We want a walking toy knight robot for children of five and up, the sort of thing a parent picks up in a supermarket without thinking long. It runs on two AA cells (3 V), walks straight ahead over a table or hard floor at 30 mm/s or better, lights up in the face and chest and makes noise. The arms should move as it walks. The child should also be able to set them in a pose by hand, and pull the sword and shield out of the fists.

It goes in our window box, so no more than 195 mm high, 155 wide and 100 deep with the weapons in, wherever in its step it happens to stop. Keep it under 250 g with cells. Children will grab the legs while it's running, and that mustn't break it or cook anything. Count on 20 N forward or backward on one foot, and a thumb pressing 50 N on any lit window. It has to pass EN 71-1 and EN 62115: nothing sharp, the cells reachable only with a tool, and a cell put in backwards must do no harm.

We expect to sell 200,000 a year. This is a cheap toy, so cost comes before nearly everything else. We're a plastics moulding shop with a hand assembly line. Moulds should open straight, with side cores only where there's no way round them. The line has screwdrivers, soldering irons and simple presses, and no automatic assembly.

---

**What the legs must do**

The first question is whether a foot ever leaves the floor. At this size the feet sit 48 mm apart, and their tyres reach only 4 mm either side of each foot's middle. If one foot lifts, the weight hangs 20 mm inside the other foot's support and the robot falls over, unless it leans hard at every step. That means another mechanism. So no foot lifts. The robot shuffles on four wheels that roll forward only: the foot going back is held by its ratchets and pushes, while the other rolls ahead.

Each leg hangs on a hip pivot 69.5 mm up, with the ankle 55.5 below it. An eccentric with 3.2 mm of throw, 22.5 above the hip, swings the leg by asin(3.2/22.5) = 8.2 degrees each way. That moves the foot 15.8 mm, twice per crank turn. A ratchet of 12 teeth on a 7 mm wheel can lose up to π × 7/12 = 1.8 mm per step, so a turn gives 28 to 32 mm.

A foot fixed to the leg would tip with it. Over the 39 mm between toe and heel wheels, 8.2 degrees lifts one wheel 5.6 mm. So a strut runs 8 mm behind each leg, parallel to it and equally long, and keeps the sole level.

**Motor, gears and clutch**

One 130-size motor drives everything; a second would add cost and need to be kept in step. Lying across the body, its 25 mm can and 9.4 mm shaft need 34 mm, and there are only 22.4 between the leg links. It therefore stands upright with its shaft down and its top in the neck, and a crown gear turns the corner. Three spur stages follow: 3 × 3.5 × 2.75 × 4 = 115.5:1. At 9,000 rpm loaded the crank makes 78 rpm. All spur pairs have 11.25 mm centres, and the second gear idles on the crankshaft, so three axes in one upright line carry the train and the box fits a narrow waist.

I size for 2 N of push at a foot, which is more than the tyres can grip and so covers friction in the joints. At the worst point that is 2 × 55.5/19.3 × 3.2 = 18 mN m at the crank. The motor gives 0.7 mN m × 115.5 × 0.62 = 50. Stalled, it would give about 200, so there is a clutch on the crankshaft. A 12 N spring holds the output gear on six ridges of a nylon hub, and it should ratchet at 55 to 60 mN m. The gears are acetal; nylon against acetal, greased, keeps the slip torque down. Run dry, I estimate 110.

**The grabbed foot**

With 20 N on a foot in mid-stride, the clutch gives way. At the end of a stride the eccentric is on dead centre and the clutch cannot help: 20 × 55.5/22.5 = 49 N reaches the link. Where the link leaves the thigh it is 13 × 2.2 mm, so plain bending is 49 × 15/62 = 12 MPa. The load also twists it, and I estimate 36 MPa at the worst corner. That is close for ABS. The eccentric runs in a closed cup, whose floor ties its sides together, but the neck below it gains nothing from that and needs more thickness or a stronger plastic.

Both legs turn on one 4 mm steel axle through the gearbox, held by a clip each side. The struts hang on a 3 mm rod behind it. The crankshaft is cold-headed with a collar, and its 2.1 mm square ends key the eccentrics exactly half a turn apart, though the line must still pick the right side of the square.

There is no knee joint. The shin closes round the thigh on pegs, and a ledge 9.4 mm behind them stops it folding: 20 × 39.2/9.4 = 83 N, shared by two shin halves. That is for a push backward; a push forward puts 20 × 39.2/9.7 = 81 N on the knee cap's top edge, which meets the thigh 9.7 mm above the pegs. Neither stop's strength is worked out yet. I accept about 1.5 degrees of play there.

**Arms for free**

The leg link runs on up to a slot 20 mm below the shoulder, where it drives a lever. The arm swings 15 degrees each way, against its own leg, with no extra gear. A 30 N spring presses the arm's hub onto the lever's shaft, so the arm can be turned by hand and should slip at about 30 mN m. A 5 g weapon 65 mm out takes only 3 of that, and the arm's own weight a few more. The weapon meets the leg at the ends of the range. The elbows are moulded bent.

**Cells, light and sound**

Two 14.5 mm cells beside the gearbox would sit where the leg links swing. They stand upright in a box on the back instead, with the door 29 mm behind the middle. Their 46 g shifts the balance back by 46 × 20.2/200 = 4.6 mm, well inside the heel wheels at 18.

The door has a tab and one captive screw. Ribs beside each plus contact let only a cell's nub through, and the minus window, 4.2 mm wide, is too narrow for a nub, so a reversed cell makes no circuit. The contacts are stamped from 0.3 mm stainless spring strip, with tags folded over behind the bay.

The board sits in the chest, to carry a resettable fuse, a sound chip and a transistor for the motor. These aren't in the model yet, and the fuse's rating is still to be chosen. The slide switch carries only the chip and lamps. With the back full of cells, the 20 mm speaker goes in the helmet behind a grille. Ten soldered leads, each cut 50 mm longer than its path, fold their slack into two forks in the chest. No wire enters a limb, so none flexes.

**Making it**

At 200,000 a year every plastic piece is injection moulded, mostly with 1.4 mm walls, which also holds the mass down. Bodies and limbs are half shells that open straight from their seams. The torso back, foot and shoulder plate need side cores. Strut, shoulder lever, eccentric, foot, sole, wheels, shoulder plate and spikes each serve both sides, which saves moulds.

Shells are ABS. Gems and visor are polycarbonate, which passes the lamps' light and is stiff. Ears and spikes are soft PVC and the tyres TPE; the sword is polypropylene. Ledges in the torso stand behind the chest lens with 0.2 mm of play, so a thumb's push goes into the chest wall. Nothing stands behind the visor, so it hangs on four heat-staked pegs, two above the window and two below it. With the upper two alone, a thumb low on the window would prise it off them. At the window's lower edge 50 N puts 50 × 10/12.4 = 40 N on the lower two, and each head, with π × 1.8 × 0.5 = 2.8 mm² in shear, sees 7 MPa. One peg taking all 50 N would see 18, and ABS shears at about 24. The window's tips are worse: they lie 10.3 mm out, the upper pegs only 4.4. All 50 N on one tip would put 50 × (10.3 + 4.4)/8.8 = 84 N on the two pegs of that side. The upper one would take 84 × 10.2/12.4 = 69 of it and see 24, with nothing in hand. A thumb is broader than the tip and rests partly on the helmet, but I don't count on that: the heads must grow from 0.5 to 0.8 mm, which brings the 24 down to 15. The model doesn't have this yet. Screws are nearly all one 2.3 × 8 size, so a station needs one driver.

**Order on the line**

1. Press the gear shafts into the left gearbox half, lay in clutch, gears and motor, close the right half with three screws, and push through hip axle and strut rod.
2. Close each foot on its wheels and pawls, pin it to its strut, and close the shin round thigh, strut and ankle pin.
3. Press on the eccentrics, slide on the legs, and clip them through the top of the thigh.
4. Put the arms on the gearbox's stubs and stand the head on the motor's shroud. Solder the leads to the board with the torso lying open (those in the head are soldered at their far ends before it goes on), then close back and front round everything with four screws.
5. Fit cells, door and weapons, and test.

Four torso screws open it again for repair, though the soldered leads keep the two shells together.

**Check against the brief**

- Height 195: met, 175 with the arms hanging. A shield raised by hand goes over the limit, so the arms must be packed down.
- Width 155: met, 137 with the shield.
- Depth 100: met, again with the arms hanging. It is 76 with legs together, and about 87 at the worst point of a step, shield forward and heel back.
- Mass 250 g: estimated at 200 with cells; to be weighed.
- 3 V from two AA cells: met.
- Speed 30 mm/s: 28 mm, less 2 for the knees' play, × 1.3 turns a second = 34 at 3 V by calculation; to be tested on real floors. Under about 8,000 rpm it falls short, so how far the cells may run down must be worked out.
- Straight walking: to be tested. Each push acts 24 mm off the middle, so it will wag a little.
- Lights, sound, moving and posable arms, removable weapons: met in the layout, but light and sound wait for the board's parts; the holding torque is to be tested.
- Legs held while running: to be tested, above all with the grease gone, and near dead centre, where the clutch limits torque but not force. At 22 degrees from it, 60/(3.2 × sin 22°) = 50 N reaches the link, and closer in still more, so the neck must be strengthened first. Held, the robot draws 0.6 A, or 1.8 W; how hot that makes it must be worked out.
- 20 N on a foot: to be tested; the link's corner is the weak spot, to be mended beforehand, and the strength of the knee's stops must be worked out.
- 50 N on a window: to be tested, on the chest gems and the visor. I expect a chest gem to give up to 0.4 mm. The visor is the weaker one, above all at the two outer tips of its window, which reach out past the pegs: with the whole push on one tip, the upper peg beside it has no strength in hand. It needs the thicker heads, and must pass the test before release.
- EN 71-1 and EN 62115: screwed door, keyed cells and soft points are in; to be tested.
- Cheap: not costed, which must be done before moulds are ordered. One motor and shared pieces help, while the count of small parts in the feet works against it.

design.py (build123d, millimetres) builds the pieces and their assembly, and ends with product, the parts list, where each made piece names the folder of its shop programs. Its other words: bodies: what moves as one, the first standing still; joins: how the copies of a body hold; joints: a tree, each at 0 in the pose drawn; holds_by: the pair that keeps a setting, or hand, or load; stops: copies that meet at the end of a range; loops: pins that close a linkage; couples: gears, screws, belts and cables; followers: pushed along until they touch; rolls: how it runs on the floor; springs: their two ends; cables: drawn only; order: each copy with the way it comes from, and how far; show: about six seconds of the product at work; along: threaded on before the wire is fixed; yearly: how many are made in a year; spec: the ratings, loads, sizes and flows of such a product; turn: leaves its place by turning; drives: what moves each axis; tools: tool points with their payload; balances: it walks, flies, swims or balances. Part 1 of 4:

FILE: design.py
"""Battery-operated walking knight robot. One motor swings both legs and arms; the feet stay level and roll only forward, on ratchet wheels."""
import functools
import math
from bisect import bisect
from collections import namedtuple
from itertools import accumulate

from build123d import *


# ---- Mouldings and screws
WALL = 1.4
DRAFT, CORE_DRAFT, PIN_DRAFT = 1.5, 0.8, 0.55  # outer faces; bosses and ribs; core pins
FIT = 0.15  # play round a trapped piece
GROOVE = 0.35  # depth of a panel line
FAR = 24  # past the skin of any half shell
LEAD_IN = 0.4  # chamfer at the mouth of a bore
SCREW_D, SCREW_L, HEAD_D, WASHER_HEAD_D = 2.3, 8, 4.4, 7
PILOT_D, PILOT_L, CLEAR_D, BOSS_D = 1.9, 7.5, 2.6, 4.4
STAKE_D, STAKE_SEAT_D, STAKE_HEAD_D, STAKE_HEAD_H = 1.8, 3.8, 2.7, 0.5  # heat-staked pegs
WELL_D, TUBE_D, SPIGOT, WELL_FLOOR = 4.8, 7, 1, 2.3  # a boss enters the other half's tube by SPIGOT

# ---- Axes
CRANK_Z, HIP_Z, ANKLE_Z, SHOULDER_Z = 92, 69.5, 14, 125
LEG_X, FOOT_X, ARM_X = 22.5, 24, 44
THROW = 3.2  # of the leg's eccentric
STRUT_Y = 8  # the strut stands behind hip and ankle
ARM_PIN_Z = 105  # where the leg link drives the shoulder lever
PARTING, LEG_SEAM, ARM_SEAM = Plane.XZ, Plane.YZ.offset(LEG_X), Plane.YZ.offset(ARM_X)
FRONT, BACK, OUTER, INNER, LEFT, RIGHT = 1, -1, 1, -1, 1, -1
AXIS, HIP, ROD = [(0, 0)], [(0, HIP_Z)], [(STRUT_Y, HIP_Z)]

# ---- Head. Rows: z, half width, depth in front, depth behind, fullness (2 is an ellipse). Outlines: x, z
NECK_Z = 135.3
NECK = (11.8, 11.4, 11.4, 2.1)
HELMET = [(NECK_Z, *NECK), (140.4, *NECK), (143.5, 12.1, 13, 12, 2), (148, 12.7, 14.6, 13.5, 2), (154, 13.2, 16.2, 14, 2), (159, 13, 15.2, 14, 2),
          (164, 11.9, 12, 12.5, 2), (168, 9, 8, 9.5, 2), (170.3, 5, 4.2, 5.5, 2), (171.3, 1.5, 1, 1.5, 2)]
CREST = [(162.2, 2.8, 14.4, 14.2, 4), (165.5, 4, 13, 13.6, 3.4), (169, 4.6, 10.4, 11.8, 3), (172, 3.9, 7.2, 9.6, 3), (174.5, 3, 3.2, 6, 3.5), (175.4, 2.6, 0.8, 1.2, 3.5)]
BROW_RIDGE = [(5.3, 173), (8.8, 171), (8.3, 166), (6.6, 162.6), (4, 162.6), (5.3, 166.5)]
BROW_GROOVE = [(9.2, 166.8), (8.6, 164), (7.2, 161.4)]
CREST_STRIP, NOSE = [(0, 163.2), (1.3, 163.2), (1.6, 173), (0, 173)], [(0, 152.8), (2.8, 152.8), (2.1, 159.4), (0, 159.4)]
VISOR = [(0, 147.6), (4.9, 147.6), (10.3, 155.4), (9.3, 158.4), (3.6, 153.1), (0, 153.1)]
VISOR_FLANGE = [(0, 143.2), (6, 143.2), (6, 147.4), (8.9, 151.6), (8.9, 157), (7, 160), (0, 160)]
JAW = [(0, 140.8), (5.4, 140.8), (9.4, 143), (12, 147.5), (12.6, 153), (11.9, 156.4), (5.2, 147), (0, 147)]
CHIN = [(0, 136.8), (4.2, 136.8), (5.2, 140.2), (0, 140.2)]
THROAT_RIB = [(6.4, 137.6), (9.3, 138.4), (10.3, 141.6), (6.8, 139.8)]
HELMET_SCREW = (0, 168.4)
HELMET_PINS = [(-9.8, 143.6), (9.8, 143.6)]
NECK_TAB_X, NECK_TAB_Y, NECK_TAB_Z = 14.3, 2.8, (136.2, 138)
VISOR_STAKES = [([(-4.4, 157.6), (4.4, 157.6)], 10.4), ([(-4, 145.2), (4, 145.2)], 8.3)]  # pegs above and below the window, and how far forward their seats lie
LAMP_Z, LAMP_SOCKET_Y = 150.3, -6.5
SPEAKER_Y, SPEAKER_Z, GRILLE_PITCH = 5.8, 154.2, 2.8
EAR_Z, EAR_TAB, EAR_ANCHOR = 154.5, (2.8, 5), (10, 11.2)
ANTENNA_X, ANTENNA_D, BULB_D, BULB_Z, ANTENNA_TOP = 14.9, 3, 4.4, 165, 171.3
# z, x and y of the middle, half width, half depth
EAR = [(144.8, 12.8, -4, 0.7, 1), (148, 13.9, -1.8, 2, 3), (151.4, 15, 0, 3.1, 4.2), (151.8, 14.8, 0, 2.6, 3.4), (153.6, 14.8, 0, 2.7, 3.5), (154.2, 15, 0, 3, 3.8),
       (155, 15, 0, 3, 3.8), (155.4, 14.8, 0, 2.7, 3.4), (156.6, 14.8, 0, 2.7, 3.4), (157.6, 15.1, 0, 3.1, 4.1), (158.6, 15.1, 0, 3, 4), (159.2, 14.8, 0, 2.1, 2.4)]
EAR_GROOVE = [(16.5, 151), (15.1, 148.6), (13.9, 146.6)]
TEMPLE = [(0, 142), (12, 142), (12.85, 148), (13.3, 152), (13.3, 160), (0, 160)]  # the ear lies against the helmet here

# ---- Torso
# Rows as for the head; a second fullness is that of the back
CHEST = [(91, 19, 14.5, 14, 3), (96, 19.5, 15, 14, 3), (101, 22.5, 15.8, 15, 2.8, 4.2), (108, 26, 17, 16.4, 2.7, 5), (116, 27.5, 17.8, 16.6, 2.8, 5), (124, 27.8, 16.7, 16.2, 3.1, 4),
         (130, 27.8, 14.1, 16, 3.4), (135, 27.8, 9.6, 14.2, 4), (138.3, 27.5, 5.2, 9.8, 4), (139.8, 27, 2.4, 5.6, 4)]
YOKE = [(127, 14, 15, 13, 2.2), (131, 14.5, 15, 13, 2.2), (134, 14, 13.6, 13, 2.2), (136.4, 13.7, 12.8, 12.9, 2.1)]
COLLAR = [(0, 128.6), (6, 129.2), (11, 131.2), (15.5, 135), (17.8, 139), (18, 143), (15.8, 143), (15.6, 139.5), (13.6, 136), (9.8, 132.8), (5.5, 131), (0, 130.4)]
COLLAR_GROOVE = [(12.2, 133.2), (9.6, 131.6), (5.8, 130.1), (2.4, 129.6)]
GILL, GILL_STEP, GILLS = [(18.6, 107), (22, 106.4), (25.6, 108.8), (26, 110.7), (22.2, 108.3), (19.4, 108.9)], (-1.5, -3.2), 3
# Corners of the faceted bodies: x, depth from the seam, z
PELVIS = {FRONT: [(28, 0, 74), (28, 0, 87), (19.5, 0, 96.5), (27.6, 5, 74.2), (27.6, 5, 86.8), (19, 5, 96.2), (22, 11.2, 74.4), (22, 11.2, 86), (14.5, 13.4, 74.4), (14.5, 13.4, 88.5), (14, 12, 96)],
          BACK: [(28, 0, 74), (28, 0, 87), (19.5, 0, 96.5), (27.4, 10, 74.2), (27.4, 10, 86.6), (18.8, 10, 96.2), (22, 14.8, 74.4), (22, 14.8, 87), (15, 13.5, 96)]}
CROTCH = [(4.6, 0, 63.4), (4.3, 8.2, 63.7), (10.8, 0, 66.6), (10.5, 7.5, 66.9), (6.2, 10.6, 66.6), (10.8, 0, 88), (10.4, 12.2, 87.7), (10.4, 12.2, 76), (7.6, 14, 74), (8.4, 14, 87.6)]
HIP_GAP = [(10.85, 72), (10.85, 76), (22, 82.6), (32, 83.2), (32, 72)]
BARREL_R, BARREL_X = 5, 10.7  # round the hip axis
HIP_PANEL = [(10.8, 79.5), (19.5, 84.5), (15, 86.6), (10.8, 83.5)]
BELT_LINE, BELT_PANEL = [(9.5, 87.2), (14.8, 89), (15, 93.5)], [(0, 88.7), (8.2, 88.7), (6.8, 90.8), (0, 90.8)]
CROTCH_LUG = [(2, 64.4), (3.3, 62.8), (4.4, 62.8), (5.4, 64.6)]
TORSO_SCREWS = [(-21.5, 133.5), (21.5, 133.5), (-20.4, 86), (20.4, 86)]
SWITCH_AT = (21, 7.4, 113)
WIRE_FORK, FORK_GAP = (18.9, 109.3), 2  # two prongs on each side hold the slack of the leads
BADGE = [(0, 74.8), (2, 75.2), (4.9, 81.5), (3.4, 84.6), (0, 84.8)]
BADGE_LEG, BADGE_PEGS, BADGE_Y = [(2.4, 78), (5.6, 75)], [(0, 77.8), (0, 82.4)], -14

# ---- Chest frame: corners (x, y, z) of its facets, and its windows (x, z)
SIDE_BEZEL = [(23.6, -13.3, 131), (26, -12.4, 128.6), (25.6, -14.4, 118.2), (17.2, -20.4, 113.2), (10.6, -23.3, 118.8), (14.8, -19.4, 127.4),
              (23.8, -7, 133.2), (27.3, -3, 129.8), (26.9, -3, 116.6), (17.4, -12, 110.4), (8, -14, 118.4), (13.6, -12, 129.6)]
MIDDLE_SHIELD = [(11.6, -19.2, 129), (0, -20.6, 127.8), (8.2, -22.6, 117.6), (0, -25, 114.4), (12, -12, 130.6), (8.8, -12, 113), (0, -19, 108.8), (8.4, -17.4, 113.2)]
CHEST_WEB = [(15, -18.7, 127.4), (12, -21.5, 117.8), (16.6, -16.8, 110), (15, -12, 128.6), (16.8, -11, 110)]
MIDDLE_BEZEL = [(9.4, -22.3, 127), (8.6, -22, 127.9), (0, -25.6, 114.8), (11, -17.4, 127.2), (9.6, -17.4, 128.3), (0, -22.5, 113.6)]
BELLY_PLATE = [(16.6, -16.4, 108.8), (15, -16.4, 114), (6, -21, 106), (4.4, -19.6, 113), (15.2, -15.8, 104), (6.2, -17.8, 98.6), (3.6, -17, 95), (0, -16.4, 93), (3.2, -21, 104),
               (17.4, -10, 108.8), (16, -10, 115), (15.8, -10, 103), (4, -10, 93.8), (0, -10, 92.2)]
BELLY_LINE = [(4.4, 110.4), (6, 106), (6, 99.2)]
SIDE_WINDOW = [(24.1, 128.9), (24.1, 119.4), (17.7, 115), (12.5, 119.1), (15.8, 126.2)]
MIDDLE_WINDOW = [(0, 117.2), (0.7, 117.4), (7.4, 125.5), (6.9, 126.6), (0, 126.6)]
BELLY_WINDOW = [(0, 97.8), (2.7, 99.3), (3.4, 104), (0, 105.8)]
SIDE_GEM = [(22.8, -15.2, 126), (22.8, -16.2, 120.4), (17.9, -19.6, 117.4), (15.2, -21, 119.6), (17.1, -19, 124.6)]
MIDDLE_GEM, BELLY_GEM = (0, -25, 122.4), (0, -21.4, 102)
GEM_FACET, GEM_PITCH = [(0, 122.9), (5.2, 126), (-5.2, 126)], 1.5  # a lattice is moulded into this facet of the middle stone, and into the tables of the side stones
LENS = [(0, 96.8), (3.6, 98.6), (4.4, 104.4), (2.6, 107), (2.6, 116), (8, 116.8), (13, 117.4), (17.6, 114.2), (24.4, 118.8), (24.4, 129.6),
        (15.3, 126.9), (12, 124.6), (8.2, 127.2), (0, 127.2)]
LENS_BED = [[(0, -20.3, 117), (10.5, -20.3, 117), (0, -17.2, 128), (13.8, -17.2, 128), (26, -10.2, 130.5), (26, -12.6, 117), (17, -17.2, 114)],
            [(5, -18.9, 117), (5, -17.7, 110), (5, -17.7, 102), (5, -15.7, 96)]]
LENS_WALL, GEM_HOLLOW = 1.3, [(0, 119.2), (4.8, 125.3), (-4.8, 125.3)]
LIGHT_HOLES = [[(12.6, 117), (17.6, 114), (24.5, 118.6), (24.5, 129.8), (15.2, 127.1), (12.6, 125.2)],
               [(-4.6, 104.5), (-3.8, 98.4), (0, 96.6), (3.8, 98.4), (4.6, 104.5), (3, 107.2), (3, 123.8), (7, 124.6), (7, 127.3), (-7, 127.3), (-7, 124.6), (-3, 123.8), (-3, 107.2)]]
SIDE_LEDGES, BELLY_LEDGE = [(12, 15.6, 113, 131), (22.6, 26, 113, 131)], (-6, 6, 95, 104.4)  # spans in x and z of the ledges behind the stones
LENS_SEAT = LENS_WALL + 0.2  # from the chest frame's bed back to the ledges
FRAME_HOLLOW, BELLY_HOLLOW = (0, 114.4), (0, 102.2)
CHEST_SCREWS = [(-8, 120), (8, 120)]
BOARD_Y, BOARD_T, BOARD_Z, CHEST_LAMP_Z = -11.6, 1, 118, 122
BOARD_W, BOARD_H = 32, 18
WIRE_PADS = {"plus": (14, 115), "minus": (-14, 122), "switch in": (11.5, 125.4), "switch out": (14.4, 124.9), "motor plus": (8.5, 125.4), "motor minus": (-8.5, 125.4),
             "speaker plus": (5.1, 125.4), "speaker minus": (-5.1, 125.4), "lamp plus": (1.7, 125.4), "lamp minus": (-1.7, 125.4)}

# ---- Cell bay for two IEC R6 (AA) cells, 14.5 x 50.5 at most
CELL_D, CELL_L, CELL_X, CELL_Y, CELL_Z = 14.3, 50.3, 7.45, 20.2, 102
BAY_R, BAY_HALF, BAY_WALL, BAY_RIM = 7.35, 25.7, 1.2, 27.7
CHAMBER_AT, CHAMBER_W, CHAMBER_FLOOR = 27.9, 10, 15.6  # a contact lies on the chamber's far wall, so far from the bay's middle
BAY_END, BAY_TOP = CHAMBER_AT + 1.4, CELL_Z + CHAMBER_AT + 2
DOOR_SCREW_Z, DOOR_EAR_R, DOOR_TAB_W, DOOR_SLIDE, KEEPER_D, KEEPER_T = 69.4, 3.8, 2.8, 1.6, 4, 0.4
FLANK_Y, FLANK_HALF = 22.2, 24  # the door wraps round the cells down to here
PLUS_STOP, PLUS_RIBS = 24, 3.8  # ribs beside each cell's nub stop its shoulder in a knock, and keep the flat end of a reversed cell off the finger
PLUS_WINDOW, MINUS_WINDOW = 6, 4.2  # the fingers reach through these; only the first lets a cell's nub in
CONTACT_T, CONTACT_W, CONTACT_H, CONTACT_BAR, CONTACT_LEG, FINGER_W = 0.3, 9.6, 11.8, 1.6, 2.2, 3.6
FINGER_ROOT, FINGER_L, FINGER_R, CONTACT_R = 2, 7, 1.5, 0.2
BED_Y = CELL_Y - BAY_R - BAY_WALL  # the bay's underside
TAG_W, TAG_R, TAG_FOLD = 3, 4 * CONTACT_T, 2.6  # a tag under each finger goes through the bed and is folded over behind it
TAG_Y = BED_Y - 0.1  # its fold bears on the edge of the slot, and its end lies here

# ---- Arms. Rows: place along the arm, front, back, depth outward, depth inward, fullness. Outlines: y, z
ELBOW_AT, ELBOW_R, ELBOW_BEND = 16, 18, 53
ARM = [(7, -5.4, 9, 9.2, 6.2, 2.7), (13, -5.4, 9.2, 9.2, 6.2, 2.7), (21, -5.4, 9.4, 9, 6.2, 2.7), (30, -6, 9.6, 10, 6.2, 2.7), (38, -7.2, 10.4, 11.4, 6.8, 2.9),
       (47, -7.4, 10, 11.2, 6.4, 2.9), (56, -6.6, 8, 9.5, 5, 2.8), (63, -5, 6, 7.5, 3.8, 2.8)]
BALL = [(113, -6.2, 10, 10.2, 7, 2.7), (116.5, -6.8, 10.4, 11.8, 7.6, 2.6), (122, -7, 10.4, 12.8, 8, 2.6), (128, -6.6, 9.2, 11, 7.4, 2.5),
        (131.5, -5.2, 6.4, 7.6, 5.5, 2.4), (133, -3.6, 3.8, 4, 3, 2.4)]
RING_Z, RINGS = 121.6, [(0, 2), (6.4, 2), (6.2, 7.4), (5.2, 7.6), (5, 8), (3.4, 8.2), (3.1, 8.6), (0, 8.8)]  # radius, how far forward
SHOULDER_CAP = [(-4.4, 117), (-5.6, 122), (-4.4, 128), (6.6, 128), (8.6, 122), (7.4, 117)]
BICEP_RIBS, FOREARM_RIBS, RIB_W = (13.4, 16.4, 19.6), (40.6, 45.6, 50.6), 1.8
# Corners: across the arm, along it, depth from the seam
ELBOW_PAD = [(-3, 23.6, 5.8), (-3, 34, 5.6), (-6.6, 24.6, 4.4), (-7.4, 33, 4.2), (-3, 23.3, 0), (-3, 34.4, 0), (-6.8, 24.3, 0), (-7.7, 33.3, 0)]
CUFF = [(-8.8, 36, 0), (-9, 40, 0), (-8.5, 36.3, 0.6), (-8.7, 39.8, 0.6), (-5.6, 36.3, 1), (-5.6, 39.8, 1), (-1, 36, 1.05), (-1, 39.8, 1.05), (-0.6, 35.6, 0), (-0.6, 40.2, 0)]  # depth as a share
GUARD = [(-8.8, 39, 0), (-8.6, 39.3, 3), (-9.2, 43.4, 5.5), (-9.6, 43, 0), (-8.6, 58, 0), (-8.4, 57.6, 6), (11, 38, 0), (10.6, 38.4, 7), (9.4, 58, 0), (9, 57.6, 6), (0.6, 67.2, 0), (1.4, 66.8, 13.2),
         (-4.8, 41.8, 13.2), (7, 40, 14.2), (-4.2, 58, 13.2), (6, 58, 14)]
GUARD_PANEL, GUARD_NICK = [(-8.2, 44.8), (3.4, 43.4), (3.4, 56.4), (-7.6, 56.4)], (-7, -4.4, 45.8, 46.6)
GRIP_Y, GRIP_Z, GRIP_TILT, GRIP_D, GRIP_L = -37.4, 77, 10, 4, 6  # the peg hole in the front of the fist
# Corners: up from the peg hole, back from the fist's front, share of the depth from the seam
FIST = [(4.4, 0, 0), (-10.4, 0, 0), (-13.4, 2.6, 0), (-13.4, 8.5, 0), (-6, 15, 0), (6, 13, 0), (5.6, 2, 0),
        (3.8, 0.4, 0.75), (-10.6, 0.4, 0.75), (-12.9, 2.8, 0.8), (-12.8, 8, 0.8), (-5.6, 14, 0.8), (5.2, 12.4, 0.8), (3, 2.8, 1), (-10.6, 3, 1), (-10.6, 8, 1), (3.2, 11, 1)]
FIST_DEPTH, CUFF_DEPTH, KNUCKLES = {OUTER: 10.4, INNER: 5.4}, {OUTER: 10.4, INNER: 6.4}, (-5.4, -8.6)
ARM_SCREWS = [(5, 10.6), (1.4, 50)]  # across and along the arm
HUB_D, HUB_X, HUB_SEAT, HUB_WALL, HUB_END, SPINDLE_D = 9.4, 28.1, 33.5, 1.5, 38, 4.2  # friction hub
POSE_RANGE = {"left": (-21, 316), "right": (-33, 269)}  # degrees that a hand can turn each arm, until its weapon meets the leg
ARM_SPRING_D, ARM_SPRING_WIRE, ARM_SPRING_L, ARM_SPRING_FREE = 6.4, 0.9, 5, 6.5  # 30 N, so the hub slips at 30 mN m
TENON_Z, TENON_W, TENON_T, TENON_PIN, TENON_END, TENON_SEAT = 129, 7, 1.8, 3.2, 4, 1.2  # its pin lies in both halves of the arm
REST_X, REST_T, REST_Z = (30.7, 52.8), 1, 133.2  # two webs in the shoulder plate bear on the hub and on a fin of the arm
# Shoulder plate. Rows: x, half depth, rim, top. Outlines: x, z
PLATE = [(28.3, 9.4, 117.5, 136.5), (32, 11.2, 118.5, 139.4), (39, 12.4, 124.6, 142.2), (47, 12.4, 124.8, 143.8), (53, 10.4, 129.6, 144.9),
         (58, 7.2, 135.6, 144.8), (61, 4, 139.6, 144.2), (62.3, 1.5, 141.3, 143.3)]
PLATE_STEPS = [([(30.6, 148), (31, 136), (32, 129.6)], [(37, 129.6), (44, 131.2), (49, 134.4), (54, 140.8), (55.6, 148)], 0.4),
               ([(32.8, 148), (32.8, 138), (33.8, 133.2)], [(37.4, 133.2), (43.4, 134.4), (49, 138), (51.8, 143), (52.6, 148)], 0.9)]
PLATE_SLOT, PLATE_LINE = [(37.3, 134.4), (39, 134.4), (41.6, 141.4), (39.9, 141.4)], [(41.1, 141), (43, 146)]
PLATE_DIMPLE = [(60.6, 141.8), (59.6, 140.1), (58.4, 138.4)]
SPIKES, SPIKE_D, SPIKE_Z = [((36.8, 141.8), (34.5, 147.2)), ((47.8, 143.8), (47.8, 150.4))], 6.8, 134  # foot and tip; the shank's diameter at that height
SPIKE_FACETS = 6
SPIKE_BAR_Z, SPIKE_BAR_SLOPE = 138.4, 12

# ---- Weapons, in their own planes
SWORD_TURN, BLADE_T = -26, 2.2
BLADE = [(0, 2), (8.8, 2), (8.8, 24), (11.2, 26.6), (9.6, 35), (7.4, 39.4), (2.2, 42.8), (0, 43)]
CROSS_GUARD = [(0, -1.4), (7.6, -1), (9, 0.4), (14.8, 0), (17, 4), (16.4, 8.4), (14.6, 10.8), (9.4, 9), (7.6, 5.4), (0, 5.6)]
FULLER, GUARD_BOSS, GUARD_RAY = (6, 22.6), [(0, 0.6), (3.6, 1.2), (6.6, 3), (3.6, 5), (0, 5.4)], [(9.6, 5), (5.4, 9)]  # the fuller's width and length
SWORD_RIVETS, POMMEL_D = [(0, 15.4, 3.2), (0, 35.2, 3.4), (-12, 3.6, 4.2), (12, 3.6, 4.2)], 9.6
TIP_RIDGE, GUARD_LINE = [(1.7, 41.4, -0.4), (0, 40.8, 0.6), (0, 37.6, 0.2), (0.4, 37.4, -0.4)], [(8.8, 3.6), (7.4, 2), (6.2, -0.2)]  # the ridge's heights are over the blade's face
SHIELD_TURN, SHIELD_RIM, SHIELD_CROWN = -6, 2.8, 5.6
SHIELD = [(0, 20.4), (9.8, 20.4), (11, 22), (14.6, 21.8), (22, 14.8), (20, 10.4), (20.8, -4.6), (22.2, -7.8), (17.6, -14.2), (16, -14.2)]
SHIELD_FOOT = [(10, -19.8), (3.4, -23.2), (2.4, -21.2), (0, -21.2)]  # an arc, and the notch
SHIELD_STEPS = [[(-10.6, 21), (-8, 17.8), (8, 17.8), (10.6, 21)], [(21, 11.6), (17.8, 9), (18.4, -2.6), (21.6, -5)]]
SHIELD_WINDOW = [(0, 15.4), (10, 15.4), (15.4, 8), (15.8, -5.8), (10.4, -11.6), (4.4, -15.6), (0, -16.4)]
SHIELD_SPOKES, SPOKE_W, SHIELD_HUB_D = [[(0, 0), (20, 14.8)], [(0, 0.8), (20, -15.2)]], 2.8, 13.6
SHIELD_LENS = [(0, 16.6), (10.6, 16.6), (16.6, 8.4), (17, -6.2), (11.2, -12.6), (4.8, -16.8), (0, -17.6)]
SWORD_PEG, SHIELD_PEG = (3, -1), (-7.6, 5.4)
SHIELD_RAYS = [middle + step for middle, steps in ((0, (-20, -7, 6, 19)), (90, (-36, -24, -12, 12, 24, 36)), (180, (-19, -6, 7, 20)), (270, (-36, -24, -12, 12, 24, 36))) for step in steps]
SHIELD_EYE_D = 8.4
SHIELD_PEGS, SHIELD_SEAT = [(10, 7.4), (-10, -7.2), (10, -7.2)], 1.2

# ---- Legs. Rows as for the arm, by z. Outlines: y, z
THIGH = [(50, -8.6, 12, 4.2, 7.6, 3.5), (56, -9, 12.2, 4.6, 8.6, 3.5), (62, -10, 12.6, 4.8, 10.8, 4), (68, -10.5, 13, 4.8, 11.3, 5),
         (75, -10.5, 13, 4.8, 11.3, 5), (79.5, -8, 10.4, 4.6, 11.3, 5), (82.2, -3, 4, 4.2, 11.3, 5)]
THIGH_RIBS, INNER_THIGH_RIBS, HIP_DISC_Z, HIP_DISC_D = (65, 68.3, 71.6, 74.9), (67, 70.6, 74.2), 73, 13
THIGH_PEGS, KNEE_PEG = [(-4.8, 62.6), (1.5, 60)], (2, 53.2)
KNEE_SEAT_Y, KNEE_SEAT_H, KNEE_SEAT_T = 10.4, 7, 1  # behind the strut, the thigh's rim stands on a ledge in the shin
SHIN = [(15.6, -13.8, 14.2, 13.6, 11, 2.8), (22, -13.2, 14.6, 13.8, 11.6, 2.7), (30, -11.8, 16.2, 14.4, 13.2, 2.6), (40, -11, 17.4, 15, 13.5, 2.6), (47, -11, 17, 14, 12.6, 2.6),
        (53, -11, 15.4, 11, 11, 2.8), (56.4, -10.8, 14, 7.6, 10.4, 3)]
# z, front, flat outward, flat inward
SHIN_RIDGE = [(18, -16.6, 7.6, 6.4), (28, -14, 5.8, 6), (38, -12.8, 4.6, 5.6), (48, -13, 3.8, 5.4), (54, -14.4, 3.7, 5.6), (63.6, -12.2, 3.7, 6)]
SHIN_PANEL = [(17.6, 21.7), (LEG_X, 21.6), (28.2, 21.7), (26.4, 29), (25.2, 38), (24.6, 47.3), (LEG_X, 47.4), (19, 47.3), (18.4, 38), (18, 29)]  # x, z
SHIN_LINES = [[(9, 49.8), (2, 52.7), (-2.4, 50.3), (-6.4, 45.6), (-7.4, 38.4)], [(11, 39.6), (2, 40.4), (-2.8, 38.9)], [(-7.8, 34.4), (-7.2, 27), (-6.8, 19)]]
SHIN_VENT, CALF_DISC = [(-3.8, 38.4), (-7.8, 37), (-8, 33.6)], ((2, 46.4), 10)
KNEE_EAR_D, KNEE_NOTCH = 8.6, [(6.6, 52.2), (6, 53.4), (-1.6, 53.8), (-1.6, 51.4)]  # on the inner side
PANEL_LINES = [[(19.3, 37.2), (21.8, 40.8), (24.3, 37.2)], [(19, 30.4), (25.4, 30.4)]]  # x, z
SHIN_SCREWS, PANEL_PROPS = [(-6.2, 51.8), (-14.6, 16.5)], (28, 43)
# y, half width at the skirt, half width and height of the shoulder, height of the deck
COWL = [(-25.8, 18, 11.6, 19.8, 20.8), (-16, 19.8, 12.4, 19.9, 21.1), (-4, 20.6, 14.4, 18, 19.8), (8, 20, 14.8, 16.4, 18.4), (20, 16.6, 11.8, 14.8, 17.2)]
SKIRT_Z, COWL_FRONT, COWL_BACK = 4.6, -25.2, 17.4
SKIRT_RISE = 1.4
ARCH = [(7.7, 15.2), (10, 12.8), (13.4, 11.8), (16.4, 5), (17, 0)]  # from the foot's middle, z
COWL_STUDS, COWL_BAND_Y, COWL_SLOT = range(-8, 12, 4), 14, (-18, -13, 8.4, 9.2)
# Foot. Outlines: x, y from the toe to the heel
SOLE_Z, INSTEP_Z, SPINE_Z, SOLE_T = 1.5, 7.2, 9.5, 1.3
FOOT_BOTTOM = [(11.2, -39.6), (14, -30), (16.2, -19), (18.2, -4), (16.4, 11), (11, 24.4)]
FOOT_TOP = [(9.9, -37.4), (11.2, -29), (12.2, -19), (13.4, -4), (12.6, 11), (9.6, 23.4)]
SPINE = [(8.4, -35.6, 6), (7, -33.6, 8.8), (7, -23, SPINE_Z), (9, -23, 6), (7, 22, SPINE_Z + 0.9), (8.6, 23.2, 6)]
CHEEK_IN, CHEEK_T, ANKLE_PIN_D, ANKLE_PIN_L = 5.2, 1.8, 2.5, 24
PIN_D, PIN_L = 2, 14  # strut pin and wheel axle
PIN_ROOM = 0.7  # a pocket is so much longer than its ISO 2338 pin, which may be 0.5 over
WHEELS_Y, WHEEL_D, WHEEL_W, WHEEL_HUB_D = {"toe": -21, "heel": 18}, 7, 8.6, 4.4
WHEEL_Z, TYRE_W, TYRE_STRETCH = WHEEL_D / 2, 2.5, 0.1
RATCHET_TEETH, RATCHET_D, RATCHET_W, RATCHET_T = 12, 5.6, 3, 0.6
# The pawl, from its wheel's axis: y, z. It reaches over the teeth from ahead, so a wheel that turns back draws its hook down
PAWL_PIVOT, PAWL_HUB_D, PAWL_W, PAWL_PIN_L, PAWL_LIFT = (-5.8, 0.9), 2.7, 2.6, 6.4, 6
PAWL = [(-5.2, -0.2), (-3.2, 1.6), (-1.4, 2.82), (0.35, 2.82), (0.35, 2.3), (1.6, 2.9), (1.6, 3.4), (0.8, 3.85), (-2.4, 3.85), (-6.3, 2.05)]
FOOT_SCREWS, FOOT_SEAT_Z = [(9.6, -6.5), (-9.6, 7)], 3.5

# ---- Drive. Module 0.5: 8:24 crown, then 10:35, 12:33 and 9:36
MODULE, BACKLASH, CENTRES = 0.5, 0.05, 11.25
MOTOR_TEETH, CROWN_TEETH = 8, 24
STAGES = [(10, 35, 0.3), (12, 33, 0.3), (9, 36, 0.4)]  # pinion, wheel, profile shift
CROWN_Z, THIRD_Z = CRANK_Z + CENTRES, CRANK_Z - CENTRES
MOTOR_Z, PINION_AT, PINION_L = CROWN_Z + 11.6, 2.2, 5
WHEEL_X = [(-7, -4.7), (-4.3, -2), (0.1, 2.6)]
CROWN_BACK, CROWN_ROOT, CROWN_TIP, CROWN_END, THIRD_END = -4.1, -2.9, -1.75, 2, 3.2
BOX_IN, BOX_OUT, BOX_Y, BOX_TOP, BOX_WALL = 7.6, 8.9, 11.2, 113.7, 1.25
BOX_SCREWS = [(-7.6, 110.1), (7.6, 110.1), (-6.5, 70)]
MOTOR_HOOK_X, MOTOR_HOOK_Y = 4.2, 5.6  # a finger of the gearbox reaches over the motor's end cap
SHAFT_D, SHAFT_L, SHAFT_END, SHAFT_BOSS_D = 1.5, 16, 7.4, 3.4  # the gear shafts stand fast in the left half
CRANKSHAFT_D, CRANKSHAFT_L, CRANKSHAFT_CHAMFER, CRANK_SQUARE, CRANK_COLLAR_D = 3, 23.4, 0.6, 2.1, 7
PRESS, RUN = 0.06, 0.1  # on the diameter, plastic on steel
GEAR_END = 7.35  # hubs end here, beside the gearbox's walls
CLUTCH_BACK, CLUTCH_X, CLUTCH_D, SLEEVE_D, CLUTCH_TEETH, CLUTCH_H, CLUTCH_FLANK = -1.3, WHEEL_X[2][0], 9.6, 4.8, 6, 0.5, 40
SPRING_X, SPRING_L, SPRING_FREE, SPRING_D, SPRING_WIRE = 1.9, 4, 7.6, 6.4, 0.6  # 12 N
AXLE_D, AXLE_L, AXLE_TUBE_D, AXLE_BEARING_X = 4, 53.2, 6.8, (4.8, 10.9)  # one steel axle carries both legs
CLIP_X, CLIP_GROOVE_D, CLIP_GROOVE_W, CLIP_D, CLIP_T, CLIP_MOUTH = 21, 3.2, 0.65, 7, 0.6, 2.8  # DIN 6799 clip 3.2
ROD_D, ROD_L, ROD_TUBE_D = 3, 50, 5.6  # both struts hang on it
LINK_HUB_D, RING_WALL, STUB_D, FLANGE_X = 7.4, 1.9, 5.4, 25.8
ECCENTRIC_X, LINK_X, STRUT_X, LEVER_X = (9.1, 11.8), (11.2, 13.4), (19.2, 21.9), (13.6, 15.6)
LINK_NECK = 6.5
LINK_WEB = [(0, HIP_Z), (3.4, HIP_Z), (LINK_NECK, 76), (LINK_NECK, 98), (3.2, ARM_PIN_Z), (0, ARM_PIN_Z)]  # y, z
ECCENTRIC_D, ARM_PIN_D, SHOULDER_D = 10.6, 3, 6.6
PLAY = 0.2  # on the diameter, between mouldings
GATE_AT, GATE_WELL_D, GATE_WELL = 3.2, 2, 0.3  # from the axis; on a face that passes another, the gate's vestige is sunk in a well

# ---- Bought: motor 130, speaker 20, slide switch, 3 mm lamp
MOTOR_D, MOTOR_FLATS, MOTOR_CAN, MOTOR_CAP, MOTOR_TABS = 20.1, 15.1, 20, 5, 3
MOTOR_SHAFT_L, MOTOR_BOSS, MOTOR_BOSS_H, TERMINAL_X = 9.4, 6.1, 1.6, 6.6
SPEAKER_D, SPEAKER_H, SPEAKER_RIM, SPEAKER_RIM_H, SPEAKER_TRAY, SPEAKER_FLOOR, SPEAKER_CUP = 20, 4, 1.6, 0.5, 2, 14.6, 10
SWITCH_L, SWITCH_W, SWITCH_H, SWITCH_LEVER, SWITCH_TRAVEL = 8.6, 4.4, 4.5, 5, 2
LAMP_D, LAMP_FLANGE, LAMP_PITCH = 3, 3.8, 2.5


# ======== Sketches and plain features
def whole(half):
    """A symmetric outline from its right half, which begins and ends on the middle."""
    points = [*half, *((-u, v) for u, v in half[-2:0:-1])]
    return [p for k, p in enumerate(points) if p[0] or points[k - 1][1] != p[1] or points[(k + 1) % len(points)][1] != p[1]]


def pair(*outlines):
    """Outlines and their mirror images."""
    return [*outlines, *([(-u, v) for u, v in points] for points in outlines)]


def twin(corners):
    """Corners and their mirror images across x = 0."""
    return [*corners, *((-x, y, z) for x, y, z in corners if x)]


def beside(points, gap, closed=True):
    """A chain of points moved sideways by gap, with mitred corners."""
    moved = []
    for k, here in enumerate(points):
        ends = [(points[k - 1], here)] * (closed or k > 0) + [(here, points[(k + 1) % len(points)])] * (closed or k < len(points) - 1)
        normals = [Vector(b[1] - a[1], a[0] - b[0]).normalized() for a, b in ends]
        mitre = (normals[0] + normals[-1]) / (1 + normals[0].dot(normals[-1]))
        moved.append((here[0] + gap * mitre.X, here[1] + gap * mitre.Y))
    return moved


def grown(points, gap):
    """An outline made larger by gap all round."""
    area = sum(a[0] * b[1] - b[0] * a[1] for a, b in zip(points, [*points[1:], points[0]]))
    return beside(points, gap if area > 0 else -gap)


def stroke(points, width=0.6):
    """The outline of a line of that width."""
    return beside(points, width / 2, False) + beside(points, -width / 2, False)[::-1]


def frame(u0, u1, v0, v1):
    return [(u0, v0), (u1, v0), (u1, v1), (u0, v1)]


def lying(plane, points, height=0):
    """The face of an outline, so far off a plane."""
    return Face(Wire.make_polygon([plane.from_local_coords((u, v, height)) for u, v in points]))


def prism(plane, outlines, start, end, taper=0):
    """Outlines drawn from start to end off a plane; they close in by the taper."""
    closing = abs(end - start) * math.tan(math.radians(taper))
    with BuildPart() as prisms:
        for points in outlines:
            if taper:
                loft([lying(plane, points, start), lying(plane, grown(points, -closing), end)], ruled=True)
            else:
                extrude(lying(plane, points, start), end - start, dir=plane.z_dir)
    return prisms.part


def pegs(plane, spots, d, start, end, taper=0):
    """Round pegs or holes from start to end off a plane; d at the start, closing in by the taper."""
    length = abs(end - start)
    places = [Plane(plane.from_local_coords((u, v, start)), x_dir=plane.y_dir, z_dir=plane.z_dir * (end - start)) for u, v in spots]
    return [Solid.make_cone(d / 2, d / 2 - length * math.tan(math.radians(taper)), length, p) if taper else Solid.make_cylinder(d / 2, length, p) for p in places]


def lead_ins(plane, spots, d, mouth, way, size=LEAD_IN):
    """The chamfers of holes that run that way from their mouths."""
    return pegs(plane, spots, d + 2 * size, mouth, mouth + way * size, 45)


def bearing_bore(spots, d, mouth, land, end):
    """A bore along x for a steel axle: it narrows with draft from its mouth to a short parallel land, which runs on to the end."""
    return pegs(Plane.YZ, spots, d, land, mouth, -PIN_DRAFT) + pegs(Plane.YZ, spots, d, land, end)


def faceted(corners):
    with BuildPart() as block:
        ConvexPolyhedron(corners)
    return block.part.solid()


def cored(block, wall, open_side):
    """The room inside a faceted block, which stays open on one side."""
    room = block
    for face in block.faces():
        if face.normal_at().dot(Vector(open_side)) < 0.9999:
            room = room.split(Plane(face.center(), z_dir=face.normal_at()).offset(-wall), Keep.BOTTOM)
    return room.translate(Vector(open_side) * 0.05)


def softened(block, radius, plane, way):
    """A faceted block that stands on a plane, with its free edges rounded."""
    return half(offset(cored(block, radius, plane.z_dir * -way), radius, mode=Mode.PRIVATE).solid(), plane, way)


def mirrored(part):
    """The right-hand piece from the left-hand one."""
    with BuildPart() as other:
        add(part)
        mirror(about=Plane.YZ, mode=Mode.REPLACE)
    return other.part


def screw_posts(plane, spots, way, threaded):
    """What stands in a half shell's room for its screws: bosses that take the threads, or tubes that take the heads."""
    return pegs(plane, spots, BOSS_D if threaded else TUBE_D, -way, way * FAR, -CORE_DRAFT)


def screw_bosses(plane, spots, way, depths=None):
    """Gives the bosses of the shell in work their spigots and pilot holes."""
    add(pegs(plane, spots, BOSS_D - 0.2, way * 0.5, -way * SPIGOT))
    for spot, depth in zip(spots, depths or [PILOT_L] * len(spots)):
        add(pegs(plane, [spot], PILOT_D, -way * SPIGOT, way * (depth - SPIGOT), PIN_DRAFT), mode=Mode.SUBTRACT)


def screw_wells(plane, spots, way):
    """Gives the tubes of the shell in work their sockets, holes and wells."""
    add(pegs(plane, spots, BOSS_D, -way, way * SPIGOT), mode=Mode.SUBTRACT)
    add(pegs(plane, spots, CLEAR_D, 0, way * (WELL_FLOOR + 1)), mode=Mode.SUBTRACT)
    add(pegs(plane, spots, WELL_D, way * WELL_FLOOR, way * FAR, -CORE_DRAFT), mode=Mode.SUBTRACT)


def stake_ends(plane, spots, seat, staked):
    """The ends of pegs below the seat that they hold: heads once they are heat-staked, plain and longer before."""
    d, length = (STAKE_HEAD_D, STAKE_HEAD_H) if staked else (STAKE_D, STAKE_HEAD_H * (STAKE_HEAD_D / STAKE_D) ** 2)
    return pegs(plane, spots, d, seat, seat - length)


# ======== Sculpted bodies
def profile(rows):
    """The sizes at any place between the rows, on curves that never overshoot them."""
    places = [r[0] for r in rows]
    rates = [[(v - u) / (b[0] - a[0]) for u, v in zip(a, b)] for a, b in zip(rows, rows[1:])]
    slopes = [rates[0], *([2 * p * q / (p + q) if p * q > 0 else 0 for p, q in zip(a, b)] for a, b in zip(rates, rates[1:])), rates[-1]]

    def sizes(s):
        k = min(max(bisect(places, s) - 1, 0), len(rows) - 2)
        h = places[k + 1] - places[k]
        t = min(max((s - places[k]) / h, 0), 1)
        return [(1 + 2 * t) * (1 - t) ** 2 * a + t * (1 - t) ** 2 * h * p + t * t * (3 - 2 * t) * b + t * t * (t - 1) * h * q for a, b, p, q in zip(rows[k], rows[k + 1], slopes[k], slopes[k + 1])]
    return sizes


def evenly(points, count):
    """So many points at even steps along a chain of points."""
    run = [0, *accumulate(math.dist(a, b) for a, b in zip(points, points[1:]))]
    spots = [(min(bisect(run, s := run[-1] * k / (count - 1)), len(run) - 1) - 1, s) for k in range(count)]
    return [[u + (v - u) * (s - run[i]) / (run[i + 1] - run[i]) for u, v in zip(points[i], points[i + 1])] for i, s in spots]


def arch(left, right, top, fullness, base, slope):
    """One section of a half shell: a superellipse that leans in from its base for draft, and runs on a step below it."""
    middle, half, high = (left + right) / 2, (right - left) / 2, top - base
    lean = min(slope * high, 0.5 * half)
    turns = [(math.cos(k * math.pi / 200), math.sin(k * math.pi / 200) ** (2 / fullness) if k < 200 else 0) for k in range(201)]
    points = evenly([(middle + (half - lean * up) * math.copysign(abs(c) ** (2 / fullness), c), base + high * up) for c, up in turns], 17)
    drop = math.dist(*points[:2])
    return [(right + drop * lean / high, base - drop), *points, (left - drop * lean / high, base - drop)]


def straight(across, along):
    return across, along


def bent(across, along):
    """The place (y, z) of a point of the arm, which hangs from the shoulder and bends forward at the elbow."""
    turn = min(max((along - ELBOW_AT) / ELBOW_R, 0), math.radians(ELBOW_BEND))
    run, radius = along - ELBOW_AT - turn * ELBOW_R, ELBOW_R + across
    return radius * math.cos(turn) - run * math.sin(turn) - ELBOW_R, SHOULDER_Z - ELBOW_AT - radius * math.sin(turn) - run * math.cos(turn)


Form = namedtuple("Form", "rows plane way spine open_start", defaults=(straight, False))


@functools.cache
def body(form, grow=0.0):
    """Half of a sculpted body, lofted through its rows (place, left, right, top, fullness, base); grow moves its skin out or in."""
    rows, plane, way, spine, open_start = form
    sizes, reach, sign = profile(rows), abs(grow), math.copysign(1, grow)
    first, last = rows[0][0] - (reach if open_start else grow), rows[-1][0] + grow
    ball = [(reach * math.sin(k * math.pi / 16), reach * math.cos(k * math.pi / 16)) for k in range(-8, 9)]
    fine = []
    for s in (first + (last - first) * k / 160 for k in range(161)):
        near = [(sizes(s + t), r) for t, r in ball if grow <= 0 or rows[0][0] - 1e-6 <= s + t <= rows[-1][0] + 1e-6]
        left, right, top = (out * sign * max(out * sign * row[i] + r for row, r in near) for i, out in ((1, -1), (2, 1), (3, 1)))
        if right - left > 1 and top - sizes(s)[5] > 0.4:
            fine.append((s, left, right, top, *sizes(s)[4:]))
    cuts, wires = evenly(fine, min(4 + 2 * len(rows), 22)), []
    for k, (s, *size) in enumerate(cuts):
        a, b = cuts[max(k - 1, 0)], cuts[min(k + 1, len(cuts) - 1)]
        steep = min(math.hypot(1, max(abs(b[i] - a[i]) for i in (1, 2)) / (b[0] - a[0])), 4)
        lean = math.tan(math.radians(DRAFT)) * (2 * k / (len(cuts) - 1) - 1)  # the ends have draft too
        points = [plane.from_local_coords((*spine(u, s - lean * (v - size[4])), way * v)) for u, v in arch(*size, math.tan(math.radians(DRAFT)) * steep)]
        wires.append(Wire([Edge.make_spline(points, parameters=list(range(len(points)))), Edge.make_line(points[-1], points[0])]))
    solid = Solid.make_loft(wires)
    return solid if rows[0][5] else half(solid, plane.offset(-way * 0.05 * (grow < 0)), way)


def half(solid, plane, way):
    return solid.split(plane, Keep.TOP if way > 0 else Keep.BOTTOM)


def trunk(rows, way, open_start=False):
    """The form of the front or back half of the head or torso."""
    return Form(tuple((z, -wide, wide, *((front, n[0]) if way == FRONT else (back, n[-1])), 0) for z, wide, front, back, *n in rows), PARTING, way, straight, open_start)


def limb(rows, plane, way, spine=straight, open_start=False):
    """The form of the outer or inner half of a left limb."""
    return Form(tuple((s, front, back, outer if way == OUTER else inner, n, 0) for s, front, back, outer, inner, n in rows), plane, way, spine, open_start)


def raised(form, outlines, height):
    """Panels that stand proud of a sculpted body."""
    return (prism(form.plane, outlines, 0, form.way * FAR * 0.8, CORE_DRAFT) & body(form, height)).solids()


def sunk(form, outlines, depth=GROOVE):
    """What panel lines and slots take out of a sculpted body."""
    return (prism(form.plane, outlines, form.way * 0.5, form.way * FAR) - body(form, -depth)).solids()


# ======== Head
def helmet_room(way, wall=WALL):
    return body(trunk(HELMET, way, True), -wall) + body(trunk(CREST, way), -wall)


def ear_slots():
    return prism(Plane.YZ, [frame(-EAR_TAB[0] / 2 - FIT, EAR_TAB[0] / 2 + FIT, EAR_Z - EAR_TAB[1] / 2 - FIT, EAR_Z + EAR_TAB[1] / 2 + FIT)], -FAR, FAR)


def neck_tabs(way, gap=0.0):
    """With a gap, their pockets in the torso; without, they end in a lead-in."""
    outlines, end = pair(frame(NECK[0] - 0.8, NECK_TAB_X + gap, NECK_TAB_Z[0] - gap, NECK_TAB_Z[1] + gap)), way * (NECK_TAB_Y + gap)
    if gap:
        return prism(PARTING, outlines, 0, end)
    return prism(PARTING, outlines, 0, end - way * 2 * LEAD_IN) + prism(PARTING, outlines, end - way * 2 * LEAD_IN, end, 30)


def helmet_half(way, room):
    form = trunk(HELMET, way, True)
    with BuildPart() as helmet:
        add(body(form))
        add(raised(form, pair(BROW_RIDGE), 1))
        add(body(trunk(CREST, way)))
        add(neck_tabs(way))
        if way == FRONT:
            add(raised(form, [whole(JAW)], 1.9))
            add(raised(form, [whole(CHIN), *pair(THROAT_RIB)], 0.9))
            add(raised(form, [whole(NOSE)], 0.4) + raised(trunk(CREST, way), [whole(CREST_STRIP)], 0.4))
        add(sunk(form, pair(stroke(BROW_GROOVE, 0.9))), mode=Mode.SUBTRACT)
        add(room, mode=Mode.SUBTRACT)
        add(pegs(Plane.XY, AXIS, MOTOR_D + 0.5, NECK_Z - 1, NECK_Z + 1), mode=Mode.SUBTRACT)  # the neck is centred on the motor
        add(ear_slots(), mode=Mode.SUBTRACT)
    return helmet.part


def make_helmet_front(staked=True):
    with BuildPart() as room:
        add(helmet_room(FRONT))
        add(screw_posts(PARTING, [HELMET_SCREW], FRONT, True), mode=Mode.SUBTRACT)
        add(pegs(PARTING, HELMET_PINS, 3.4, -1, FAR, -CORE_DRAFT), mode=Mode.SUBTRACT)
        for spots, seat in VISOR_STAKES:
            add(pegs(PARTING, spots, STAKE_D, seat, FAR), mode=Mode.SUBTRACT)
    with BuildPart() as helmet:
        add(helmet_half(FRONT, room.part))
        add(prism(PARTING, [whole(VISOR)], 3.5, FAR, -CORE_DRAFT), mode=Mode.SUBTRACT)
        add(pegs(PARTING, HELMET_PINS, 1.7, 0, 2.6), mode=Mode.SUBTRACT)
        for spots, seat in VISOR_STAKES:
            add(stake_ends(PARTING, spots, seat, staked))
        screw_bosses(PARTING, [HELMET_SCREW], FRONT)
    return helmet.part

def grille():
    """Sound slots in the back of the helmet."""
    slots = [frame(-long, long, SPEAKER_Z + k * GRILLE_PITCH - 0.7, SPEAKER_Z + k * GRILLE_PITCH + 0.7) for k, long in zip(range(-2, 3), (4.5, 6.5, 7, 6.5, 4.5))]
    return prism(PARTING, slots, -SPEAKER_Y, -FAR)


def make_helmet_back():
    seat = [(0, SPEAKER_Z)]
    with BuildPart() as ring:
        add(pegs(PARTING, seat, SPEAKER_D + 2.2, 1.2 - SPEAKER_Y, -FAR, -CORE_DRAFT))
        add(pegs(PARTING, seat, SPEAKER_D + 2 * FIT, 0, -SPEAKER_Y), mode=Mode.SUBTRACT)
        add(pegs(PARTING, seat, SPEAKER_D - 2 * SPEAKER_RIM + 0.8, 0, -FAR, CORE_DRAFT), mode=Mode.SUBTRACT)
    with BuildPart() as room:
        add(helmet_room(BACK))
        add(ring.part, mode=Mode.SUBTRACT)
        add(screw_posts(PARTING, [HELMET_SCREW], BACK, False), mode=Mode.SUBTRACT)
        add(pegs(PARTING, HELMET_PINS, 3.4, 1, -FAR, -CORE_DRAFT), mode=Mode.SUBTRACT)
    with BuildPart() as helmet:
        add(helmet_half(BACK, room.part))
        add(grille(), mode=Mode.SUBTRACT)
        add(pegs(PARTING, HELMET_PINS, 1.6, -0.5, 2))
        screw_wells(PARTING, [HELMET_SCREW], BACK)
    return helmet.part


def behind_face(depth):
    """The helmet's front, so far under its skin."""
    return body(trunk(HELMET, FRONT, True), -depth)


def make_visor():
    with BuildPart() as visor:
        add(prism(PARTING, [whole(VISOR_FLANGE)], 6.4, FAR, CORE_DRAFT) & behind_face(WALL + 0.1))
        add(prism(PARTING, [grown(whole(VISOR), -0.05)], 6.4, FAR, CORE_DRAFT) & behind_face(0.4))
        add(behind_face(2 * WALL), mode=Mode.SUBTRACT)
        add(pegs(PARTING, [(0, LAMP_Z)], LAMP_D + 2.2, -LAMP_SOCKET_Y, 13.6, -CORE_DRAFT))
        add(pegs(PARTING, [(0, LAMP_Z)], LAMP_D + RUN, -LAMP_SOCKET_Y, 12.6), mode=Mode.SUBTRACT)
        for spots, seat in VISOR_STAKES:
            add([boss & behind_face(1.6 * WALL) for boss in pegs(PARTING, spots, STAKE_SEAT_D, seat, FAR)])
            add(pegs(PARTING, spots, STAKE_D + RUN, 1, FAR), mode=Mode.SUBTRACT)
        lattice = [stroke([(x - lean, 148.4), (x + lean, 152.4)], 0.4) for x in (-2.4, -0.8, 0.8, 2.4) for lean in (-1.1, 1.1)]
        add(prism(PARTING, lattice, 10, FAR) - behind_face(0.65), mode=Mode.SUBTRACT)
    return visor.part


def make_left_ear():
    tab_y, tab_z = EAR_TAB[0] / 2, EAR_TAB[1] / 2
    with BuildPart() as ear:
        for z, x, y, wide, deep in EAR:
            with BuildSketch(Plane.XY.offset(z)):
                with Locations((x, y)):
                    Ellipse(deep, wide, rotation=90)
        loft(ruled=True)
        add(prism(PARTING, [stroke(EAR_GROOVE, 0.5)], 1, FAR) - ear.part.translate((0, GROOVE, 0)), mode=Mode.SUBTRACT)
        add(prism(PARTING, [TEMPLE], -FAR, FAR), mode=Mode.SUBTRACT)
        with BuildSketch(Plane.YZ.offset(ANTENNA_X)):
            with BuildLine():
                Polyline((BULB_D / 2 - 0.2, ANTENNA_TOP - 2), (BULB_D / 2, BULB_Z + 0.4), (ANTENNA_D / 2, BULB_Z), (ANTENNA_D / 2, 158.8), (0, 158.8), (0, ANTENNA_TOP))
                RadiusArc((0, ANTENNA_TOP), (BULB_D / 2 - 0.2, ANTENNA_TOP - 2), 2.05)
            make_face()
        revolve(axis=Axis((ANTENNA_X, 0, 0), (0, 0, 1)))
        add(prism(Plane.YZ, [frame(-tab_y, tab_y, EAR_Z - tab_z, EAR_Z + tab_z)], 10.5, 14.5))
        add(prism(Plane.YZ, [frame(-tab_y - 1, tab_y + 1, EAR_Z - tab_z - 0.8, EAR_Z + tab_z + 0.8)], *EAR_ANCHOR))
    return ear.part


def make_right_ear():
    return mirrored(make_left_ear())


# ======== Torso
def torso_block(corners, way):
    return faceted(twin([(x, -way * depth, z) for x, depth, z in corners]))


def hip_outline(way, near, far):
    """A circle round the hip axis; behind the seam it runs on round the strut rod, where its radius is far."""
    with BuildSketch(Plane.YZ) as outline:
        with Locations(*(HIP if way == FRONT else ROD)):
            Circle(near if way == FRONT else far)
        if way == BACK:
            Polygon((-1, HIP_Z - near), (STRUT_Y, HIP_Z - far), (STRUT_Y, HIP_Z + far), (-1, HIP_Z + near), align=None)
    return extrude(outline.sketch, 13, both=True, mode=Mode.PRIVATE)


def hip_barrel(way, wall=0.0):
    """It stands out of both lower edges of the crotch; with a wall, its room."""
    wide, near = BARREL_X - 0.85 * wall, BARREL_R - wall + 0.025 * (way == BACK)
    return hip_outline(way, near, near - 0.225) & prism(PARTING, [frame(-wide, wide, 55, 85)], -way * 0.05 * bool(wall), way * FAR, DRAFT)


def torso_room(way, wall=WALL):
    with BuildPart() as room:
        add(body(trunk(CHEST, way), -wall))
        if way == FRONT:
            add(body(trunk(YOKE, way), -wall))
            add(prism(PARTING, [frame(-LINK_X[1] - 0.6, LINK_X[1] + 0.6, CRANK_Z - 4, CRANK_Z + 8)], 1, 11.6, CORE_DRAFT))  # room for the links' swing
        for corners in (PELVIS[way], CROTCH):
            add(cored(torso_block(corners, way), wall, (0, way, 0)))
        add(hip_barrel(way, wall))
    return room.part


def torso_notches(way, gap=0.0):
    """The openings on the seam: neck, shoulders, the gearbox's hip tubes and thighs."""
    neck = trunk([(128, *NECK), (145, *NECK)], way)
    with BuildPart() as notches:
        add(body(neck, 0.45 + gap).translate((0, way * 0.05, 0)))
        add(pegs(Plane.YZ, [(0, SHOULDER_Z)], SHOULDER_D + PLAY, -32, 32))
        add(hip_outline(way, AXLE_TUBE_D / 2 + 0.1 + gap, ROD_TUBE_D / 2 + 0.15 + gap))
        add(prism(PARTING, pair(HIP_GAP), -way, way * FAR, CORE_DRAFT) - bay_outside())
    return notches.part


def bay_block():
    wide = CELL_X + BAY_R + BAY_WALL + 0.5
    return prism(PARTING, [frame(-wide, wide, CELL_Z - BAY_END - 0.3, BAY_TOP + 0.3)], 0, -BAY_RIM, CORE_DRAFT)


def under_bay(wall):
    """The room between the walls of the cell box, up to its bed."""
    wide = CELL_X + BAY_R + BAY_WALL + 0.5 - wall
    return prism(PARTING, [frame(-wide, wide, CELL_Z - BAY_END - 0.3 + wall, BAY_TOP + 0.3 - wall)], 0.05, -20, CORE_DRAFT)


def bay_outside():
    """The cell box on the back: a trough with a bevelled bed."""
    return bay_block() - prism(Plane.XY, [whole([(0, BED_Y), (11, BED_Y), (17.4, 18.6), (20, 18.6), (20, -5), (0, -5)])], 60, 140)


def bay_pocket(gap=0.0):
    """The room for cells and contacts; gap moves its faces into the walls."""
    wide, floor, lip = CELL_X + BAY_R + gap, CELL_Y - BAY_R - gap, CHAMBER_AT - 1
    with BuildPart() as pocket:
        add(prism(PARTING, [frame(-wide, wide, CELL_Z - BAY_HALF - gap, CELL_Z + BAY_HALF + gap)], -floor, -FAR - 10, -PIN_DRAFT))
        fillet([e for e in pocket.edges().group_by(Axis.Y)[0] if e.length > 40], BAY_R)
        slots = [frame(-CELL_X - CHAMBER_W / 2, CELL_X + CHAMBER_W / 2, CELL_Z - CHAMBER_AT, CELL_Z - lip)]
        slots += pair(frame(CELL_X - CHAMBER_W / 2, CELL_X + CHAMBER_W / 2, CELL_Z + lip, CELL_Z + CHAMBER_AT))
        for end in (1, -1):
            slots += [frame(x - w / 2, x + w / 2, *sorted((CELL_Z, CELL_Z + end * (lip + 0.5)))) for x, w in ((end * CELL_X, PLUS_WINDOW), (-end * CELL_X, MINUS_WINDOW))]
        for points in slots:
            add(prism(PARTING, [grown(points, gap)], gap - CHAMBER_FLOOR, -FAR - 10, -PIN_DRAFT))
    return pocket.part


def door_slot(top=BAY_TOP + 1):
    return prism(PARTING, [frame(-DOOR_TAB_W / 2 - FIT, DOOR_TAB_W / 2 + FIT, CELL_Z + BAY_HALF - 1, top)], WALL + 2 * FIT - BAY_RIM, -BAY_RIM)


def torso_skin(way):
    form = trunk(CHEST, way)
    with BuildPart() as skin:
        add(body(form))
        add(raised(form, [whole(COLLAR)] if way == FRONT else pair(frame(15.8, 18, 136, 143)), 1.4))
        if way == FRONT:
            add(body(trunk(YOKE, way)))
        add(torso_block(PELVIS[way], way))
        add(torso_block(CROTCH, way))
        add(hip_barrel(way))
        add(prism(PARTING, pair(CROTCH_LUG), 0, way * 8.2, DRAFT))
    return skin.part


def torso_ribs(way):
    """Lugs for the neck's tabs and the seat under the gearbox."""
    lugs = pair(frame(NECK[0] - 0.5, NECK_TAB_X + 1.2, NECK_TAB_Z[0] - 1.2, 141))
    seat = [frame(-0.6, 0.6, 62, BOX_SCREWS[2][1] - TUBE_D / 2 - 0.15)] * (way == FRONT)
    return prism(PARTING, lugs + seat, -way, way * FAR, -CORE_DRAFT)


def wire_forks():
    (x, z), gap = WIRE_FORK, FORK_GAP / 2
    return prism(PARTING, pair(*(frame(x - 1.3, x + 1.3, *sorted((z + way * gap, z + way * (gap + 1)))) for way in (1, -1))), 3, FAR, -PIN_DRAFT)


def light_holes(gap=0.0):
    return prism(PARTING, [grown(points, gap) for points in (*pair(LIGHT_HOLES[0]), LIGHT_HOLES[1])], 4, FAR, -CORE_DRAFT)


def lens_ledges(gap=0.0):
    """Where the chest's wall reaches into the light holes and bears the lens against a push on its stones."""
    outlines = [*pair(*(frame(*spans) for spans in SIDE_LEDGES)), frame(*BELLY_LEDGE)]
    return prism(PARTING, [grown(points, gap) for points in outlines], 3, FAR, CORE_DRAFT)
